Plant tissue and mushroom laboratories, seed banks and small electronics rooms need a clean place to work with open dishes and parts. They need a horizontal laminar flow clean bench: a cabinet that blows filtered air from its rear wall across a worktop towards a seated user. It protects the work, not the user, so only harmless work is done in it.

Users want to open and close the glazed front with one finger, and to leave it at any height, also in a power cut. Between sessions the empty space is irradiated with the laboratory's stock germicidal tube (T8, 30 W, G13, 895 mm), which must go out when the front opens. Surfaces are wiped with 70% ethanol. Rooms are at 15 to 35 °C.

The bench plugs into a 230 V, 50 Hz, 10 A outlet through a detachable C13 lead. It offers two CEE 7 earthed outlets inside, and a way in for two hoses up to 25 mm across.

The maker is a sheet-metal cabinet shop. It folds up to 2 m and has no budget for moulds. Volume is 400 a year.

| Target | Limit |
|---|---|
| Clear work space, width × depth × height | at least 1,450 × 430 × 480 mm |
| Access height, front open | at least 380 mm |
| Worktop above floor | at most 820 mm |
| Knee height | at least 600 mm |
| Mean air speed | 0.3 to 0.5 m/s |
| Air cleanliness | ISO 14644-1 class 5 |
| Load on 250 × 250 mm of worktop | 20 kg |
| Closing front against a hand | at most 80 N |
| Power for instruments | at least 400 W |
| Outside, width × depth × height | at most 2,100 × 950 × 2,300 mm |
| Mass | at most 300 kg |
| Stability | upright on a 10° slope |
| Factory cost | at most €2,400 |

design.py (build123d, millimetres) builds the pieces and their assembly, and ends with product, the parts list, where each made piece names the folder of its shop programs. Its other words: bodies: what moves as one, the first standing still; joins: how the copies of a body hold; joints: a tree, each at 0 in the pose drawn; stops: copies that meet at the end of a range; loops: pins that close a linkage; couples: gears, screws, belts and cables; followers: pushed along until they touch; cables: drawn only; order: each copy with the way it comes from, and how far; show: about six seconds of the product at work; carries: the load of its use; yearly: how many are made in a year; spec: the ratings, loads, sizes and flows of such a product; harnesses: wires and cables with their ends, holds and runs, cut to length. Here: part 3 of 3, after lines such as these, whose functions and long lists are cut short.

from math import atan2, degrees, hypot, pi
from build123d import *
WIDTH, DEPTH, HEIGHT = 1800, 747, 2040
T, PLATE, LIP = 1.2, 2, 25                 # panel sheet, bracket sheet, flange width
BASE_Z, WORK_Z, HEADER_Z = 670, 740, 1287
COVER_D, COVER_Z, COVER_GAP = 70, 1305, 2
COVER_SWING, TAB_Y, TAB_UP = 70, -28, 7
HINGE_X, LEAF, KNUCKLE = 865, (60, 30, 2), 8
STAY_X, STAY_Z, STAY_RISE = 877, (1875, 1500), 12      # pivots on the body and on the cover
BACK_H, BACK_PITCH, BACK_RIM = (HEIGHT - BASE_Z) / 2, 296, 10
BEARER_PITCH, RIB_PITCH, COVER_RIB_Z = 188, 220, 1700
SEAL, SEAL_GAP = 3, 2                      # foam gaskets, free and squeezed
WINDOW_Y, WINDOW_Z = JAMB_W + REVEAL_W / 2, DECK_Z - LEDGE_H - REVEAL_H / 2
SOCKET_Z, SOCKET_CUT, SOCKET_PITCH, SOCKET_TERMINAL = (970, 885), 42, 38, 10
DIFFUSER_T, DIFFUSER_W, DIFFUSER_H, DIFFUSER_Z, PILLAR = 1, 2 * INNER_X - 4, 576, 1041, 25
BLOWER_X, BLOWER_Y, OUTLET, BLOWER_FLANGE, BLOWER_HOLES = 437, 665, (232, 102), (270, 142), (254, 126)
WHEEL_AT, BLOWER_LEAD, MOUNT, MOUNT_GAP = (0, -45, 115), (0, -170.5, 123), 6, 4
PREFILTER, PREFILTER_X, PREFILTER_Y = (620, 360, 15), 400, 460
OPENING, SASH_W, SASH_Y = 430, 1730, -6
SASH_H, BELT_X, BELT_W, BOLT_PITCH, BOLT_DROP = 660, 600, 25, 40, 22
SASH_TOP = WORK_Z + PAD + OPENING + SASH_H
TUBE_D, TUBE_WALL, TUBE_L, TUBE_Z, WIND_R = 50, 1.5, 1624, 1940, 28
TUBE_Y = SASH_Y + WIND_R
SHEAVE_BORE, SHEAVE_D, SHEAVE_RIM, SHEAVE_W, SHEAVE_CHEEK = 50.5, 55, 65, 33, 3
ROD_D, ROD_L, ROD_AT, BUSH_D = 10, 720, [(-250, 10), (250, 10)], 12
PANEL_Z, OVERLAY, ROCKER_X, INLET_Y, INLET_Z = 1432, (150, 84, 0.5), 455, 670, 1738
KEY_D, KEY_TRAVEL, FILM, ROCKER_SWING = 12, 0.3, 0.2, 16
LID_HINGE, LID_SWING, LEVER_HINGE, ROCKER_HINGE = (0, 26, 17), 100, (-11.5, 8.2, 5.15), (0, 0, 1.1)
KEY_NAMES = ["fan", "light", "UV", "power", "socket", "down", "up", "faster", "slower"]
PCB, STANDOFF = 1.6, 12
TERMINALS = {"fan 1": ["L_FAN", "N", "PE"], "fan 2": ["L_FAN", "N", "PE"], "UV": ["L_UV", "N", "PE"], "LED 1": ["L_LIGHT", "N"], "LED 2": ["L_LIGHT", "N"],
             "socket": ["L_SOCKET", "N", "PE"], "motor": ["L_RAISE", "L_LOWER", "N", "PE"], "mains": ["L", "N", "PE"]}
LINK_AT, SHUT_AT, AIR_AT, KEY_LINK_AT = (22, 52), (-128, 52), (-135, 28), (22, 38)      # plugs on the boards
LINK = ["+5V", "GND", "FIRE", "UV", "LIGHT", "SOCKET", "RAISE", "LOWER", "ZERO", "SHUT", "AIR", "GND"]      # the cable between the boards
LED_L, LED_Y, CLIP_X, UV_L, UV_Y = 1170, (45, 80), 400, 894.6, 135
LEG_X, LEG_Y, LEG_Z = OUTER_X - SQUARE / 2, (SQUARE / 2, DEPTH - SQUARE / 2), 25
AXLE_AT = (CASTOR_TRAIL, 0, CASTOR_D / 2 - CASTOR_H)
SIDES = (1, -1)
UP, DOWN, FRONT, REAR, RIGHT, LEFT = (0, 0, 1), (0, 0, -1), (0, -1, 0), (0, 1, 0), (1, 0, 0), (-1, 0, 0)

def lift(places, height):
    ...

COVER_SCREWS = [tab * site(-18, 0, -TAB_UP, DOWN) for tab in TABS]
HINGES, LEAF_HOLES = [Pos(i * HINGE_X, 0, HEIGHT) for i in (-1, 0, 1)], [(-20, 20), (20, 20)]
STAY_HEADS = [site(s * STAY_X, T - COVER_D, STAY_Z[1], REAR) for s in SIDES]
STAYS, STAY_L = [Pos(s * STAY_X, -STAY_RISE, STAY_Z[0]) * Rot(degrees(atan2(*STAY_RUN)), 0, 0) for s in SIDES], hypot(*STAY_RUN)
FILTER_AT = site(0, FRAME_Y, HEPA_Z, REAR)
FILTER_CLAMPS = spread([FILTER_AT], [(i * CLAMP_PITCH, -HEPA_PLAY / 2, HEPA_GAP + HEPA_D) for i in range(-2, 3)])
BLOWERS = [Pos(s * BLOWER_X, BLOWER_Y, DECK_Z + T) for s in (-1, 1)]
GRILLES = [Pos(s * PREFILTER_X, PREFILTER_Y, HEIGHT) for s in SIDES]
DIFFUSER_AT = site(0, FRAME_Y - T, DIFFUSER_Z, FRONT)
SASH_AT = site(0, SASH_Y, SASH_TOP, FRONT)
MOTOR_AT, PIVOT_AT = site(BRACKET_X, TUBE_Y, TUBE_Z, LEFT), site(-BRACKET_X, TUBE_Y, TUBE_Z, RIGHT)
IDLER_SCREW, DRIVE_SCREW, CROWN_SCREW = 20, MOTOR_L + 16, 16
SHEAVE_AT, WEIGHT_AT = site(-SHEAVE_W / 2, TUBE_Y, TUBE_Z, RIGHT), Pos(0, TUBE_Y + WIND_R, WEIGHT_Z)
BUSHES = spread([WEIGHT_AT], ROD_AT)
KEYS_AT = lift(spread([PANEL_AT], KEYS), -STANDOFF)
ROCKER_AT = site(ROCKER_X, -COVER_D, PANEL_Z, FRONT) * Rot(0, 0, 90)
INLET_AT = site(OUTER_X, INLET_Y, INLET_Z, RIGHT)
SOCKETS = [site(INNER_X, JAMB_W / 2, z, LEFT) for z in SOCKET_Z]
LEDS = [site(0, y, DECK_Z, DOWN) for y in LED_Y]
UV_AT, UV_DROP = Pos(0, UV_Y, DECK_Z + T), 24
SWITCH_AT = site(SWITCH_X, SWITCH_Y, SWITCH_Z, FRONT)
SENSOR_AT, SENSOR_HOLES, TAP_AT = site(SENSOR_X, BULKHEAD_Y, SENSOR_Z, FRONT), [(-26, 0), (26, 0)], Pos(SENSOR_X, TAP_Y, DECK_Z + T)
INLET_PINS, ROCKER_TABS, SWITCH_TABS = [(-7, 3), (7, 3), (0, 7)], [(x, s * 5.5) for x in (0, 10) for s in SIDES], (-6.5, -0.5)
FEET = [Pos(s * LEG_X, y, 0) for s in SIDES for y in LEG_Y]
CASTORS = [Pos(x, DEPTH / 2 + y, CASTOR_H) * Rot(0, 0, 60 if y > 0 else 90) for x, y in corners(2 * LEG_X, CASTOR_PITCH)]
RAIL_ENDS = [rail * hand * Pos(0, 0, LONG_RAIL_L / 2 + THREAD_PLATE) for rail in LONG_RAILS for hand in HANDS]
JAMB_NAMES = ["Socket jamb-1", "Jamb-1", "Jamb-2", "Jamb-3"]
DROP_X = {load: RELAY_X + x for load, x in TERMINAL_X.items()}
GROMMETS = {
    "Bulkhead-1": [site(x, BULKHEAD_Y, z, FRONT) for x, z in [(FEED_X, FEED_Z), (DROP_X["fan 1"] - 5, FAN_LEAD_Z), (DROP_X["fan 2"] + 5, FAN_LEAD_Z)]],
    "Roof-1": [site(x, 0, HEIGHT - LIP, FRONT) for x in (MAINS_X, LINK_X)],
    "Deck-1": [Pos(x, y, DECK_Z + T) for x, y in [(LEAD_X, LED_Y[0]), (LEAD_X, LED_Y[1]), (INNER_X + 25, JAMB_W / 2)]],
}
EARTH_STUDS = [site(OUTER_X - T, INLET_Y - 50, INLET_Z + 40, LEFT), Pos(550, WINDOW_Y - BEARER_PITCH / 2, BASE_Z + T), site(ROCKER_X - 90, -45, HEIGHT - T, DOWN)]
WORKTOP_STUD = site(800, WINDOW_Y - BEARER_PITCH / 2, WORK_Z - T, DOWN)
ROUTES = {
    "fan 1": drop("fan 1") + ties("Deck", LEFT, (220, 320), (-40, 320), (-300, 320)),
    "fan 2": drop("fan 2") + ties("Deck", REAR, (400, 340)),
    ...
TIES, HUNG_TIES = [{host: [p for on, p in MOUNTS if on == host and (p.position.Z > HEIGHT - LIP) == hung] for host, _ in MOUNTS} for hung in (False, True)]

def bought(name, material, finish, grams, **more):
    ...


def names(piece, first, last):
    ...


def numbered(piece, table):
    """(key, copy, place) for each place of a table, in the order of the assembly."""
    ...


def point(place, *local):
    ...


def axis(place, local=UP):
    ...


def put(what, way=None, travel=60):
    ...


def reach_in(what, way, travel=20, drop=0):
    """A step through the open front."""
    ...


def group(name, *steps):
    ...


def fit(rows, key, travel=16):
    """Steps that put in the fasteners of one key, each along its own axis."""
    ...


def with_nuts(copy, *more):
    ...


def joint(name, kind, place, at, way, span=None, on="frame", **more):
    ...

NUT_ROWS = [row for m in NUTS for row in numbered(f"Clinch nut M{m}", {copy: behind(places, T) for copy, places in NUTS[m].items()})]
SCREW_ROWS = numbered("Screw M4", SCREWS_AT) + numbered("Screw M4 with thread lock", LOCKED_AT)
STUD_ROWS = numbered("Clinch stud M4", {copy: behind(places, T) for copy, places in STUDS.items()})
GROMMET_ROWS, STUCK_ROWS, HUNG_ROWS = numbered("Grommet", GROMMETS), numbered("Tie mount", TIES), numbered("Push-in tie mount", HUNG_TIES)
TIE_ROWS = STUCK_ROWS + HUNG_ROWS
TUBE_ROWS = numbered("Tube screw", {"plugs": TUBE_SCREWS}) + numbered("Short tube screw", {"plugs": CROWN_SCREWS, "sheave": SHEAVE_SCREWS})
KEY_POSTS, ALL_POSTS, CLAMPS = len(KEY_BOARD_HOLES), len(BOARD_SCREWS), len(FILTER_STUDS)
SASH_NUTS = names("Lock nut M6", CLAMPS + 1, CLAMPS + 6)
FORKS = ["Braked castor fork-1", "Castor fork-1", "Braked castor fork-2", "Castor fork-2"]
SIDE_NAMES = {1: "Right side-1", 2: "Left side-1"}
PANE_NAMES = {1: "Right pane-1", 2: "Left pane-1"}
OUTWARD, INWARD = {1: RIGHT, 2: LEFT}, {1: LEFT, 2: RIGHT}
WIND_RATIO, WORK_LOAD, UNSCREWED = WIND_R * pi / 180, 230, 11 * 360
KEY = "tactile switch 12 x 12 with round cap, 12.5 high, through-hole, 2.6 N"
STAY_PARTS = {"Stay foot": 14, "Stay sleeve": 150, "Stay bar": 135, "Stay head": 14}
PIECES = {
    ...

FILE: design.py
    "Key switch": bought(KEY, "PA6", "black plastic", 0.9), "Key cap": bought(KEY, "acetal (POM)", "#8d9bb5 plastic", 0.5),
    "Display": bought("character LCD module 1602 with pin header, 80 x 36, 5 V", "glass on an epoxy board", "#1d2947, lit", 34),
}

JOINS = [
    *[[f"{rail} side rail-{n}", f"{leg} leg-{n}", "weld"] for n in (1, 2) for rail in ("Upper", "Lower") for leg in ("Front", "Rear")],      # MIG
    *[[f"Thread plate-{n}", tube, "weld"] for n, tube in enumerate(["Front leg-1", "Rear leg-1", "Front leg-2", "Rear leg-2"] + sorted(2 * names("Long rail", 1, 3)), 1)],
    *[[sleeve, f"Lower side rail-{n}", "weld"] for n in (1, 2) for sleeve in names("Castor sleeve", 2 * n - 1, 2 * n)],
    *[["Upright-1", rail, "weld"] for rail in names("Long rail", 2, 3)],
    # the body: spot welds on laps, TIG on edges and corners
    *[[f"{panel}-1", wall, "weld"] for wall in SIDE_NAMES.values() for panel in ("Floor pan", "Deck", "Roof", "Bulkhead", "Filter frame", "Sill")],
    *[[f"{a}-1", f"{b}-1", "weld"] for a, b in [("Filter frame", "Floor pan"), ("Filter frame", "Deck"), ("Bulkhead", "Deck"), ("Bulkhead", "Roof"),
                                                ("Sill", "Floor pan"), ("Switch bracket", "Deck"), ("Lamp shade", "Deck"), ("Cover rib", "Front cover"), ("Weld stud", "Worktop")]],
    *[[rail, "Filter frame-1", "weld"] for rail in names("Filter rail", 1, 2)],
    *[[gusset, "Front cover-1", "weld"] for gusset in names("Cover gusset", 1, 3)],
    *[[copy, wall, "weld"] for n, wall in SIDE_NAMES.items()
      for copy in [f"Window frame-{n}", f"Post-{n}", *JAMB_NAMES[2 * n - 2:2 * n], *names("Ledge", 2 * n - 1, 2 * n)]],
    *[[a, b, "weld"] for n in (1, 2) for a, b in [(f"Post-{n}", "Sill-1"), (f"Cover tab-{n}", f"Post-{n}")]],
    *[[bearer, "Floor pan-1", "weld"] for bearer in names("Bearer", 1, 3)],
    *[[rib, f"Back panel-{n}", "weld"] for n in (1, 2) for rib in names("Back rib", 2 * n - 1, 2 * n)],
    *[[stud, f"Filter rail-{n}", "press"] for n in (1, 2) for stud in names("Clinch stud M6", 5 * n - 4, 5 * n)],
    *[[bush, "Counterweight-1", "press"] for bush in names("Guide bush", 1, 2)],
    *[[stud, "Front cover-1", "press"] for stud in names("Stay stud", 1, 4)],
    *[[rivet, sheet, "stake"] for n in (1, 2) for rivet in names("Blind rivet", 2 * n - 1, 2 * n) for sheet in (f"Belt bar-{n}", "Winding tube-1")],
    *[[copy, host, "press"] for host, copy, _ in NUT_ROWS + STUD_ROWS],
    *[[f"Standoff-{n}", "Front cover-1" if n <= KEY_POSTS else "Bulkhead-1", "press"] for n in range(1, ALL_POSTS + 1)],
    *[[copy, host, "snap"] for host, copy, _ in GROMMET_ROWS + HUNG_ROWS],
    *[[damper, f"Blower-{n}", "snap"] for n in (1, 2) for damper in names("Blower damper", 4 * n - 3, 4 * n)],
    *[[copy, host, "glue"] for host, copy, _ in STUCK_ROWS],
    ["Plenum seal-1", "Filter frame-1", "glue"], ["Worktop seal-1", "Worktop-1", "glue"],
    *[["Worktop-1", bearer, "glue"] for bearer in names("Bearer", 1, 3)],      # silicone bed
    *[[buffer, "Sill-1", "glue"] for buffer in names("Sash buffer", 1, 2)],
    ["Sash strip-1", "Sash-1", "glue"],
    *[[f"Hole plug-{n}", tube, "snap"] for n, tube in enumerate(names("Lower side rail", 1, 2) + 2 * names("Rear leg", 1, 2), 1)],
    *[[plug, "Right pane-1", "snap"] for plug in names("Port plug", 1, 2)],
    *[[f"LED lamp-{n}", clip, "snap"] for n in (1, 2) for clip in names("Lamp clip", 2 * n - 1, 2 * n)],
    # self-adhesive gaskets and blocks; gaskets are drawn free, into the faces that squeeze them
    *[[f"Back gasket-{n}", f"Back panel-{n}", "glue"] for n in (1, 2)],
    *[[f"Pane gasket-{n}", f"Window frame-{n}", "glue"] for n in (1, 2)],
    *[[foam, pane, "glue"] for n, pane in PANE_NAMES.items() for foam in [f"Pane gasket-{n}", *names("Glazing tape", 2 * n - 1, 2 * n)]],
    *[[block, f"Ledge-{n}", "glue"] for n in (1, 3) for block in names("Setting block", n, n + 1)],
    *[[copy, "Key board-1", "solder"] for copy in ["Display-1", *names("Key switch", 1, 9)]],
    ["UV tube-1", "UV fitting-1", "snap"],      # its pins click into the holders' contacts after a quarter turn
    ["Main switch-1", "Front cover-1", "snap"], ["Overlay-1", "Front cover-1", "glue"], ["Overlay film-1", "Overlay-1", "glue"],
]

BODIES = {
    "frame": ["Floor pan-1"],
    "winder": ["Winding tube-1", "Idler plug-1", "Drive wheel-1", "Crown-1", *names("Lifting belt", 1, 2), *names("Belt bar", 1, 2), *names("Blind rivet", 1, 4),
               *[copy for _, copy, _ in TUBE_ROWS]],
    "sheave": ["Sheave-1"], "counterweight": ["Counterweight-1", "Eye bolt-1", *names("Guide bush", 1, 2)],
    "cover": [*[copy for piece, count in {
        "Front cover": 1, "Cover rib": 1, "Cover gusset": 3, "Hinge moving leaf": 3, "Stay head": 2, "Stay stud": 4, "Stay nut": 4, "Overlay": 1, "Overlay film": 1,
        "Main switch": 1, "Standoff": KEY_POSTS, "Screw M3": KEY_POSTS, "Key board": 1, "Key switch": 9, "Display": 1, "Display spacer": 4, "Display screw": 4, "Display nut": 4}.items()
        for copy in names(piece, 1, count)], "Earth nut-3", *[copy for key, copy, _ in NUT_ROWS + STUD_ROWS + TIE_ROWS + SCREW_ROWS if key in ("Front cover-1", "leaf")]],
    **{f"{piece.lower()} {n}": [f"{piece}-{n}"] for piece in ("Stay sleeve", "Stay bar", "Cover screw") for n in (1, 2)},
    "sash": ["Sash-1", "Sash strip-1", "Striker-1", *SASH_NUTS, *[copy for piece in ("Clamp pad", "Belt clamp", "Glass sleeve", "Clamp bolt") for copy in names(piece, 1, 6)]],
    "interlock": ["UV switch lever-1"], "main switch": ["Main switch rocker-1"],
    **{f"{key} key": [f"Key cap-{n}"] for n, key in enumerate(KEY_NAMES, 1)},
    **{f"fan {n}": [f"Blower wheel-{n}"] for n in (1, 2)},
    **{f"socket lid {n}": [f"Socket lid-{n}"] for n in (1, 2)},
    **{f"swivel {n}": [fork] for n, fork in enumerate(FORKS, 1)},
    **{f"wheel {n}": [f"Castor wheel-{n}"] for n in range(1, 5)},
    **{f"foot {n}": [f"Foot stud-{n}", f"Foot base-{n}"] for n in range(1, 5)},
    **{f"lock nut {n}": [f"Foot lock nut-{n}"] for n in range(1, 5)},
}

JOINTS = [
    joint("winder", "hinge", MOTOR_AT, (0, 0, DRIVE_SCREW), UP, [-OPENING / WIND_RATIO, 0], holds_by=["Sash motor-1", "Drive wheel-1"]),
    joint("sash", "slide", SASH_AT, (0, 0, 0), REAR, [-OPENING, 0]),
    joint("sheave", "hinge", SHEAVE_AT, (0, 0, SHEAVE_W / 2), UP, on="winder"),
    joint("counterweight", "slide", BUSHES[0], (0, 0, 0), UP, [0, OPENING]),
    joint("cover", "hinge", HINGES[1], (0, 0, KNUCKLE / 2), LEFT, [0, COVER_SWING], holds_by=["Stay sleeve-1", "Stay bar-1"],
          after={f"cover screw {n}": UNSCREWED for n in (1, 2)}),
    *[joint(f"cover screw {n}", "screw", place, (0, 0, 0), UP, [0, UNSCREWED], on="cover", pitch=0.7) for n, place in enumerate(COVER_SCREWS, 1)],
    *[joint(f"stay sleeve {n}", "hinge", place, (0, 0, 0), LEFT) for n, place in enumerate(STAYS, 1)],
    *[joint(f"stay bar {n}", "slide", place, (0, 0, STAY_L / 2), UP, [0, 143], on=f"stay sleeve {n}") for n, place in enumerate(STAYS, 1)],
    joint("interlock", "hinge", SWITCH_AT, LEVER_HINGE, DOWN, [0, 6.8]),
    joint("main switch", "hinge", ROCKER_AT, ROCKER_HINGE, REAR, [0, ROCKER_SWING], on="cover", holds_by=["Main switch-1", "Main switch rocker-1"]),
    *[joint(f"{key} key", "slide", place, (0, 0, STANDOFF), DOWN, [0, KEY_TRAVEL], on="cover") for key, place in zip(KEY_NAMES, KEYS_AT)],
    *[joint(f"fan {n}", "hinge", place, WHEEL_AT, LEFT) for n, place in enumerate(lift(BLOWERS, MOUNT_GAP), 1)],
    *[joint(f"socket lid {n}", "hinge", place, LID_HINGE, LEFT, [0, LID_SWING], holds_by="hand") for n, place in enumerate(SOCKETS, 1)],
    *[joint(f"swivel {n}", "hinge", place, (0, 0, -5), UP) for n, place in enumerate(CASTORS, 1)],
    *[joint(f"wheel {n}", "hinge", place, AXLE_AT, REAR, on=f"swivel {n}") for n, place in enumerate(CASTORS, 1)],
    *[joint(f"foot {n}", "screw", place, (0, 0, LEG_Z), UP, [-3600, 2400], pitch=1.5, after={f"lock nut {n}": -2400}) for n, place in enumerate(FEET, 1)],
    *[joint(f"lock nut {n}", "screw", place, (0, 0, LEG_Z), UP, [-2400, 0], on=f"foot {n}", pitch=1.5) for n, place in enumerate(FEET, 1)],
]


def end_frame(n):
    return group(f"end frame {n}", put(f"Front leg-{n}"), put([f"Upper side rail-{n}", f"Lower side rail-{n}"], REAR), put(f"Rear leg-{n}", REAR),
                 put(names("Thread plate", 2 * n - 1, 2 * n) + names("Castor sleeve", 2 * n - 1, 2 * n), DOWN))


def long_rail(n):
    return group(f"rail {n}", put(f"Long rail-{n}"), put(f"Thread plate-{3 + 2 * n}", RIGHT), put(f"Thread plate-{4 + 2 * n}", LEFT))


def side_wall(n):
    jambs = JAMB_NAMES[2 * n - 2:2 * n]
    return with_nuts(SIDE_NAMES[n], put(f"Window frame-{n}", OUTWARD[n]), *[with_nuts(jamb) for jamb in jambs],
                     *[put(f"@{jamb}", INWARD[n]) for jamb in jambs], put(names("Ledge", 2 * n - 1, 2 * n), INWARD[n]))


def glazing(n):
    blocks, tapes, strips = [names(piece, 2 * n - 1, 2 * n) for piece in ("Setting block", "Glazing tape", "Glazing strip")]
    return [reach_in(layer, INWARD[n], 80, 12) for layer in (blocks, f"Pane gasket-{n}", PANE_NAMES[n], tapes, strips)]


ORDER = [
    # the body is welded, then coated
    put("Floor pan-1"), *fit(NUT_ROWS, "Floor pan-1", 6), *fit(STUD_ROWS, "Floor pan-1"), put(names("Bearer", 1, 3), UP, 100),
    *[group(f"filter rail {n}", put(f"Filter rail-{n}"), put(names("Clinch stud M6", 5 * n - 4, 5 * n), FRONT, 28)) for n in (1, 2)],
    with_nuts("Filter frame-1", put("@filter rail 1", REAR), put("@filter rail 2", REAR)),
    put("@Filter frame-1", UP, 100),
    with_nuts("Switch bracket-1"), with_nuts("Deck-1", put("Lamp shade-1", DOWN)), put("@Deck-1", UP), put("@Switch bracket-1", UP),
    with_nuts("Bulkhead-1", put(names("Standoff", KEY_POSTS + 1, ALL_POSTS), REAR)), put("@Bulkhead-1", UP),
    side_wall(1), put("@Right side-1", RIGHT), side_wall(2), put("@Left side-1", LEFT),
    with_nuts("Roof-1"), put("@Roof-1", UP), put("Sill-1", FRONT),
    *[step for n in (1, 2) for step in (group(f"post {n}", put(f"Post-{n}"), put(f"Cover tab-{n}", UP)), put(f"@post {n}", FRONT))],
    # stand: its frames are welded and coated first, and its bolts go in with thread lock
    group("stand", long_rail(2), put("@rail 2"), put("Upright-1", UP), long_rail(3), put("@rail 3", UP), end_frame(1), put("@end frame 1", RIGHT),
          long_rail(1), put("@rail 1", LEFT), end_frame(2), put("@end frame 2", LEFT),
          *[step for piece in ("Stand bolt", "Hole plug") for step in fit(numbered(piece, {"rail": RAIL_ENDS}), "rail", 70)],
          *[put([f"Castor head-{n}", fork, f"Castor wheel-{n}"], DOWN) for n, fork in enumerate(FORKS, 1)], put(names("Castor nut", 1, 4), UP),
          *[step for n in range(1, 5) for step in (group(f"foot {n}", put(BODIES[f"foot {n}"]), put(f"Foot lock nut-{n}", UP)), put(f"@foot {n}", DOWN))]),
    put("@stand", DOWN), put(names("Washer M6", 1, 4), DOWN), put(names("Cabinet bolt", 1, 4), DOWN),      # the body is hoisted onto it
    # work zone
    put("Earth nut-2", UP), group("worktop", put("Worktop-1"), put("Weld stud-1", DOWN), put("Earth nut-4", DOWN)), reach_in("@worktop", UP, 20),
    {"put": ["Worktop seal-1", "Plenum seal-1"], "in_place": "poured"},
    *glazing(1), *glazing(2), put(names("Port plug", 1, 2), RIGHT),
    *[{"put": [copy], "path": [axis(place, (0, 0, 16)), [-place.position.X / 10, 0, 0], [0, -650, 0]]} for use, copy, place in SCREW_ROWS if use == "strip"],
    *[step for host in GROMMETS for step in fit(GROMMET_ROWS, host)], *[step for host in TIES if host != "Front cover-1" for step in fit(TIE_ROWS, host, 60)],
    put(names("Diffuser pillar", 1, 8), FRONT, 600),
    {**put("Diffuser-1", FRONT, 600), "turn": {"at": point(DIFFUSER_AT, 0, -DIFFUSER_H / 2, PILLAR + DIFFUSER_T), "axis": RIGHT, "angle": 35}},
    put(names("Capped screw", 1, 8), FRONT, 600),
    put("UV fitting-1", UP), *fit(SCREW_ROWS, "UV"),
    group("counterweight", put("Counterweight-1"), put([*names("Guide bush", 1, 2), "Eye bolt-1"], UP)), put("@counterweight", FRONT, 150),
    put(names("Guide rod", 1, 2), UP, ROD_L), *fit(SCREW_ROWS, "rod", 60),
    put(names("Lamp clip", 1, 4), DOWN), *fit(SCREW_ROWS, "clip"), put(names("LED lamp", 1, 2), DOWN),
    {**put("UV tube-1", DOWN), "turn": {"at": point(UV_AT, 0, 0, -UV_DROP), "axis": RIGHT, "angle": 90}},
    # blowers and electrics
    put(names("Blower gasket", 1, 2), UP), put("Pressure tap-1", UP), put("Pressure sensor-1", FRONT), put(names("Screw M3", ALL_POSTS + 9, ALL_POSTS + 10), FRONT),
    *[group(f"blower {n}", put([f"Blower-{n}", f"Blower wheel-{n}"]), put(names("Blower damper", 4 * n - 3, 4 * n), DOWN),
            put(names("Blower spacer", 4 * n - 3, 4 * n), UP)) for n in (1, 2)],
    *[{"put": [f"@blower {n}"], "path": [[0, 0, 60], [0, 300, 0]]} for n in (1, 2)], *fit(SCREW_ROWS, "blower"),
    put("Mains inlet-1", RIGHT), put(names("Inlet screw", 1, 2), RIGHT),
    put(["UV switch-1", "UV switch lever-1"], FRONT), put(names("Switch screw", 1, 2), FRONT),
    put("Relay board-1", FRONT), put(names("Screw M3", KEY_POSTS + 1, ALL_POSTS), FRONT), put("Earth nut-1", LEFT),
    put(names("Socket", 1, 2) + names("Socket lid", 1, 2), LEFT), put(names("Screw M3", ALL_POSTS + 1, ALL_POSTS + 8), LEFT),
    # sash and winder
    put(names("Sash buffer", 1, 2), UP, 1400), put(["Right guide-1", "Left guide-1"], UP, 1400), *fit(SCREW_ROWS, "guide"),
    group("sash", put("Sash-1"), put("Sash strip-1", DOWN)), put("@sash", UP, 900), put(names("Glass sleeve", 1, 6), FRONT), put(names("Clamp pad", 1, 3), FRONT), put(names("Belt clamp", 1, 3), FRONT),
    put(names("Clamp bolt", 1, 6), FRONT),
    *[reach_in(layer, REAR, 40, -70) for layer in (names("Clamp pad", 4, 6), names("Belt clamp", 4, 6), "Striker-1", SASH_NUTS)],
    put(names("Sash stop", 1, 2), FRONT), *fit(SCREW_ROWS, "stop"),
    group("idler", put("Idler screw-1"), put("Idler plug-1", LEFT), put("Roller bracket-2", LEFT), put("Idler nut-1", LEFT)),
    group("winder", put("Winding tube-1"), put("Sheave-1", LEFT, 900), *fit(TUBE_ROWS, "sheave"),
          put(names("Belt bar", 1, 2), UP), put(names("Blind rivet", 1, 4), UP), {"put": names("Lifting belt", 1, 2), "in_place": "wound"},
          put(["Sash motor-1", "Drive wheel-1", "Crown-1"], RIGHT, 500), put("@idler", LEFT), *fit(TUBE_ROWS, "plugs"),
          put("Roller bracket-1", RIGHT), *fit(SCREW_ROWS, "motor")),
    put("@winder", FRONT, 100), *fit(SCREW_ROWS, "bracket"),
    # the filter slides in on its lower rail
    put(["HEPA filter frame-1", "HEPA filter media-1", "Filter gasket-1"], REAR, 250),
    put(names("Filter clamp", 1, len(FILTER_CLAMPS)), REAR, 100), put(names("Washer M6", 5, 4 + CLAMPS), REAR), put(names("Lock nut M6", 1, CLAMPS), REAR),
    # front cover
    group("controller", put("Key board-1"), *[put([f"Key switch-{n}", f"Key cap-{n}"], FRONT) for n in range(1, 10)], put(names("Display spacer", 1, 4), FRONT),
          put("Display-1", FRONT), put(names("Display screw", 1, 4), FRONT), put(names("Display nut", 1, 4), REAR)),
    with_nuts("Front cover-1", put(["Cover rib-1", *names("Cover gusset", 1, 3)], REAR, 80), put(names("Standoff", 1, KEY_POSTS), FRONT),
              put(names("Stay stud", 1, 4), FRONT), put("Overlay-1", FRONT), put("Overlay film-1", FRONT),
              put("@controller", REAR), put(names("Screw M3", 1, KEY_POSTS), REAR), *fit(TIE_ROWS, "Front cover-1"),
              put(["Main switch-1", "Main switch rocker-1"], FRONT), put("Earth nut-3", DOWN),
              *[put([f"Hinge fixed leaf-{n}", f"Hinge moving leaf-{n}"], UP) for n in (1, 2, 3)], *fit(SCREW_ROWS, "leaf"),
              *[put([f"{piece}-{n}" for piece in STAY_PARTS], REAR, 80) for n in (1, 2)], put(names("Stay nut", 1, 4), REAR)),
    put("@Front cover-1", FRONT, 120), *fit(SCREW_ROWS, "hinge"),
    *fit(SCREW_ROWS, "stay"), put(names("Cover screw", 1, 2), DOWN),      # the stays' feet are screwed on with the cover raised
    *[step for n in (1, 2) for step in (group(f"back {n}", put(f"Back panel-{n}"), put(names("Back rib", 2 * n - 1, 2 * n), FRONT), put(f"Back gasket-{n}", FRONT)),
                                        put(f"@back {n}", REAR))],
    put(names("Toothed washer", 1, 2), REAR), *fit(SCREW_ROWS, "back"), put(names("Prefilter", 1, 2), UP), put(names("Grille", 1, 2), UP), *fit(SCREW_ROWS, "grille"),
]


# ---------------------------------------------------------------- wiring

CORE_COLOURS = {"N": "blue", "N_IN": "blue", "PE": "green-yellow", "L_LOWER": "black"}
SIGNAL_COLOURS = ["white", "brown", "green", "yellow", "grey", "pink", "blue", "red", "black", "violet", "grey-pink", "red-blue"]


def through(n, *heights):
    """Points on the axis of a grommet."""
    return [point(GROMMET_ROWS[n - 1][2], 0, 0, z) for z in heights]


def over_rib(x):
    return [x, 28 - COVER_D, COVER_RIB_Z]


def end(copy, by, place, out, *pins, **more):
    middle = sum(map(Vector, pins), Vector()) / len(pins)
    spots = {"pins": {str(n): point(place, *pin) for n, pin in enumerate(pins, 1)}} if len(pins) > 1 else {}
    return {"on": copy, "by": by, "at": point(place, *middle), "out": axis(place, out), **spots, **more}


def lead(copy, place, at, out):
    return end(copy, "lead", place, out, at, pitch=2.4)


def outlet(n, s):
    return end(f"Socket-{n}", "screw", SOCKETS[n - 1], (0, s, 0), (0, s * SOCKET_TERMINAL, -16), row=REAR, pitch=4)


def terminal(load):
    return {"board": "Relay board-1", "ref": f"J{list(TERMINALS).index(load) + 1}", "out": DOWN}


def lug(stud, place, out):
    return {"on": stud, "by": "ring M4", "at": point(place), "out": out, "row": axis(place)}


def earth(n, out):
    return lug(f"Clinch stud M4-{n}", EARTH_STUDS[n - 1], out)


def cable(first, last, nets, mm2, amps, skip=0):
    """Pin n of the last end goes to pin n + skip of the first."""
    colours = SIGNAL_COLOURS if mm2 < 0.5 else [CORE_COLOURS.get(net, "brown") for net in nets]
    cores = [[net, str(n + skip), str(n), colour, amps * (net != "PE")] for n, (net, colour) in enumerate(zip(nets, colours), 1)]
    return {"kind": f"{len(nets)}x{mm2} cable", "from": first, "to": last, "cores": cores}


def harness(name, after, ends, runs, cables, bonds=(), rise=8.5):
    mounts = [(copy, place) for _, at in ROUTES.get(name, []) for _, copy, place in TIE_ROWS if place is at]
    holds = {f"t{n}": {"tie": copy, "at": point(place, 0, 0, rise), "along": axis(place, REAR)} for n, (copy, place) in enumerate(mounts, 1)}
    return {"name": name, "after": after, "ends": ends, "holds": holds, "runs": runs, "cables": cables, "wires": [["PE", a, b, "1 mm2 green-yellow"] for a, b in bonds]}


def single(name, a, b, run, *cores, after="Relay board-1"):
    return harness(name, after, {"a": a, "b": b}, [["a", *run, "b"]], [cable("a", "b", *cores)])


def feed(load, amps, far, *run, mm2=0.75, **when):
    return single(load, terminal(load), far, [71, "t1", *run], TERMINALS[load], mm2, amps, **when)


HARNESSES = [
    feed("fan 1", 0.9, lead("Blower-1", lift(BLOWERS, MOUNT_GAP)[0], BLOWER_LEAD, FRONT), 335, *through(2, 15, -15), "t2", 270, "t3", 270, "t4", 290),
    feed("fan 2", 0.9, lead("Blower-2", lift(BLOWERS, MOUNT_GAP)[1], BLOWER_LEAD, FRONT), 290, *through(3, 15, -15), "t2", 215),
    feed("UV", 0.2, lead("UV fitting-1", UV_AT, (DROP_X["UV"], 0, 32), UP), 160),
    feed("LED 1", 0.1, lead("LED lamp-1", LEDS[0], (LED_L / 2, 0, 26), RIGHT), 170, "t2", 285, *through(6, 15, 0)),
    feed("LED 2", 0.1, lead("LED lamp-2", LEDS[1], (LED_L / 2, 0, 26), RIGHT), 155, "t2", 240, *through(7, 15, 0)),
    feed("socket", 2.2, outlet(1, 1), 155, "t2", 190, "t3", 160, "t4", 486, *through(8, 15, -15), mm2=1),      # sized for the 10 A fuse
    {"name": "second socket", "after": "Relay board-1", "ends": {"a": outlet(1, -1), "b": outlet(2, -1)},
     "runs": [{"via": ["a", 155, *[point(SOCKETS[1], 0, y, -39) for y in (10, -30)], "b"], "cover": "sleeve"}],
     "wires": [[net, f"a.{n}", f"b.{n}", f"1 mm2 {CORE_COLOURS.get(net, 'brown')}", 2.2] for n, net in enumerate(TERMINALS["socket"], 1)]},
    feed("motor", 0.55, lead("Sash motor-1", MOTOR_AT, (-30, 0, 12), LEFT), 175, "t2", 215, "t3", 280, "t4", 190, after="@winder"),
    single("shut", {"board": "Relay board-1", "ref": "J10"}, end("UV switch-1", "spade 4.8", SWITCH_AT, RIGHT, *[(16, y, 5.15) for y in SWITCH_TABS]),
           [130, "t1", 310, "t2", 310, "t3", 335, "t4", 210, "t5", 130], ["+5V", "SASH_5V"], 0.25, 0.1),
    single("link", {"board": "Relay board-1", "ref": "J9"}, {"board": "Key board-1", "ref": "J1", "fitted_in_place": True},
           [330, "t1", 210, "t2", 300, *through(5, -15, 5), "t3", 260, "t4", 268, over_rib(KEY_LINK_AT[0]), "t5", 125], LINK, 0.14, 0.1),
    single("air", {"board": "Relay board-1", "ref": "J11"}, end("Pressure sensor-1", "JST XH 3", SENSOR_AT, REAR, (0, 18, 10), row=RIGHT),
           [130, "t1", 175], ["+5V", "PRESSURE", "GND"], 0.25, 0.01),
    {"name": "pressure hose", "after": "Relay board-1", "runs": [["a", 530, "b"]], "cables": [{"kind": "PU hose 6x4", "d": 6, "from": "a", "to": "b"}],
     "ends": {"a": end("Pressure sensor-1", "fitting", SENSOR_AT, DOWN, (0, 0, -14)), "b": end("Pressure tap-1", "fitting", TAP_AT, UP, (0, 0, 18))}},
    harness("worktop earth", "Earth nut-2", {"a": earth(2, LEFT), "b": lug("Weld stud-1", WORKTOP_STUD * Pos(0, 0, 1), LEFT)}, [["a", 420, "b"]], [], [("a.1", "b.1")]),
    harness("mains", "Relay board-1",
            {"inlet": end("Mains inlet-1", "spade 6.3", INLET_AT, DOWN, *[(x, y, -25) for x, y in INLET_PINS]), "board": terminal("mains"),
             "switch": end("Main switch-1", "flag", ROCKER_AT, RIGHT, *[(x, y, -22) for x, y in ROCKER_TABS]), "earth": earth(1, FRONT), "cover": earth(3, RIGHT)},
            [["switch", 145, "t9", 280, over_rib(ROCKER_X), "t8", 225, "t7", 315, *through(4, 5, -15), "t4", 210, "t3", 230, "t2", 410, *through(1, 5, -15),
              "t5", 190, "t6", 190, "inlet"], ["t2", 180, "t1", 81, "board"], ["t6", 125, "earth"], ["t7", 160, "cover"]],
            [cable("inlet", "switch", ["L_IN", "N_IN"], 1, 5), cable("switch", "board", ["L", "N"], 1, 5, skip=2)],
            [("inlet.3", "earth.1"), ("earth.1", "board.3"), ("earth.1", "cover.1")], rise=11),
]

product = {
    "name": "Horizontal laminar flow clean bench",
    "yearly": 400,
    "pieces": PIECES, "bodies": BODIES, "joins": JOINS, "joints": JOINTS, "order": ORDER, "harnesses": HARNESSES,
    # in use the motor's limit switches end the travel at these stops
    "stops": [{"joint": "sash", "at": 0, "between": ["Sash-1", "Sash stop-1"]}, {"joint": "sash", "at": -OPENING, "between": ["Sash-1", "Sash buffer-1"]},
              {"joint": "cover", "at": 0, "between": ["Front cover-1", "Right side-1"]}],
    "couples": [{"follows": "sash", "drive": "winder", "ratio": WIND_RATIO, "drum": "Lifting belt-1", "cable": True},
                {"follows": "counterweight", "drive": "sash", "ratio": -1, "cable": True}],
    "cables": [{"d": 3, "finish": "black", "through": [["winder", [x, TUBE_Y, TUBE_Z + WIND_R], FRONT], ["frame", [x, SASH_Y, TUBE_Z], DOWN],
                                                       ["sash", [x, SASH_Y, SASH_TOP + 18], DOWN]]} for x in (-BELT_X, BELT_X)]
    + [{"d": 3, "finish": "black", "through": [["sash", [0, SASH_Y, SASH_TOP + 18], UP], ["frame", [0, SASH_Y - 1, TUBE_Z], UP],
                                               ["frame", [0, TUBE_Y, TUBE_Z + WIND_R + 1], REAR], ["frame", [0, TUBE_Y + WIND_R + 1, TUBE_Z], DOWN],
                                               ["counterweight", point(WEIGHT_AT, 0, 0, 42), DOWN]]}],
    "loops": [{"between": [f"stay bar {n}", "cover"], "at": point(place, 0, 0, STAY_RISE), "axis": RIGHT} for n, place in enumerate(STAY_HEADS, 1)],
    "followers": [{"joint": "interlock", "between": ["UV switch lever-1", "Striker-1"], "toward": -1}],
    "carries": [{"on": ["Worktop-1"], "newtons": WORK_LOAD}],

    "spec": {
        "size": [WIDTH, COVER_D + DEPTH + SEAL_GAP + BACK_RIM, HEIGHT + PREFILTER[2] + T], "grams": 265000, "volts": 230, "watts": 500,
        "wetted": ["Worktop-1"], "meets": ["water", "ethanol"], "range_c": [15, 35], "mates": [],
        "flows": [{"of": "air", "bar": 0.003, "in": point(grille, 75, 0, -10), "out": point(FILTER_AT, s * BLOWER_X, 0, -100)} for grille, s in zip(GRILLES, SIDES)],
        "work": [{"drive": "winder", "by": "motor", "out": "sash", "travel": OPENING, "newtons": 147, "rated": 10000}],
        "loads": [{"on": "Worktop-1", "newtons": WORK_LOAD, "way": DOWN, "at": [0, WINDOW_Y, WORK_Z]}],
        "acts": [
            {"act": "switch on", "joint": "main switch", "from": 0, "to": ROCKER_SWING, "grip": "Main switch rocker-1", "at": point(ROCKER_AT, 10, 0, 5.4), "hold": "Front cover-1",
             "by": ["bought latch: the switch's over-centre action"], "curve": [[0, 2], [6, 5], [9, 0], [15, -2], [ROCKER_SWING, 5]], "source": "worked"},
            {"act": "key press", "joint": "up key", "from": 0, "to": KEY_TRAVEL, "grip": "Key cap-7", "at": point(KEYS_AT[6], 0, 0, STANDOFF + OVERLAY[2]), "hold": "Front cover-1",
             "by": ["bought snap dome inside the switch"], "curve": [[0, 0], [0.15, 2.6], [0.25, 1.4], [KEY_TRAVEL, 3]], "source": "worked"},
            *[{"act": f"open socket lid {n}", "joint": f"socket lid {n}", "from": 0, "to": LID_SWING, "grip": f"Socket lid-{n}", "at": point(place, 0, -28, 16), "hold": f"Socket-{n}",
               "by": ["bought lid with its own closing action"], "curve": [[0, 2], [50, 3], [LID_SWING, 4]], "source": "worked"} for n, place in enumerate(SOCKETS, 1)],
        ],
    },
    "show": [{"move": {"main switch": ROCKER_SWING}, "seconds": 0.4}, {"move": {"winder": -OPENING / WIND_RATIO}, "seconds": 2},
             {"move": {"winder": 0}, "seconds": 2}, {"light": True, "seconds": 0.6}, {"move": {"fan 1": 1440, "fan 2": 1440}, "seconds": 1, "steady": True}],
}
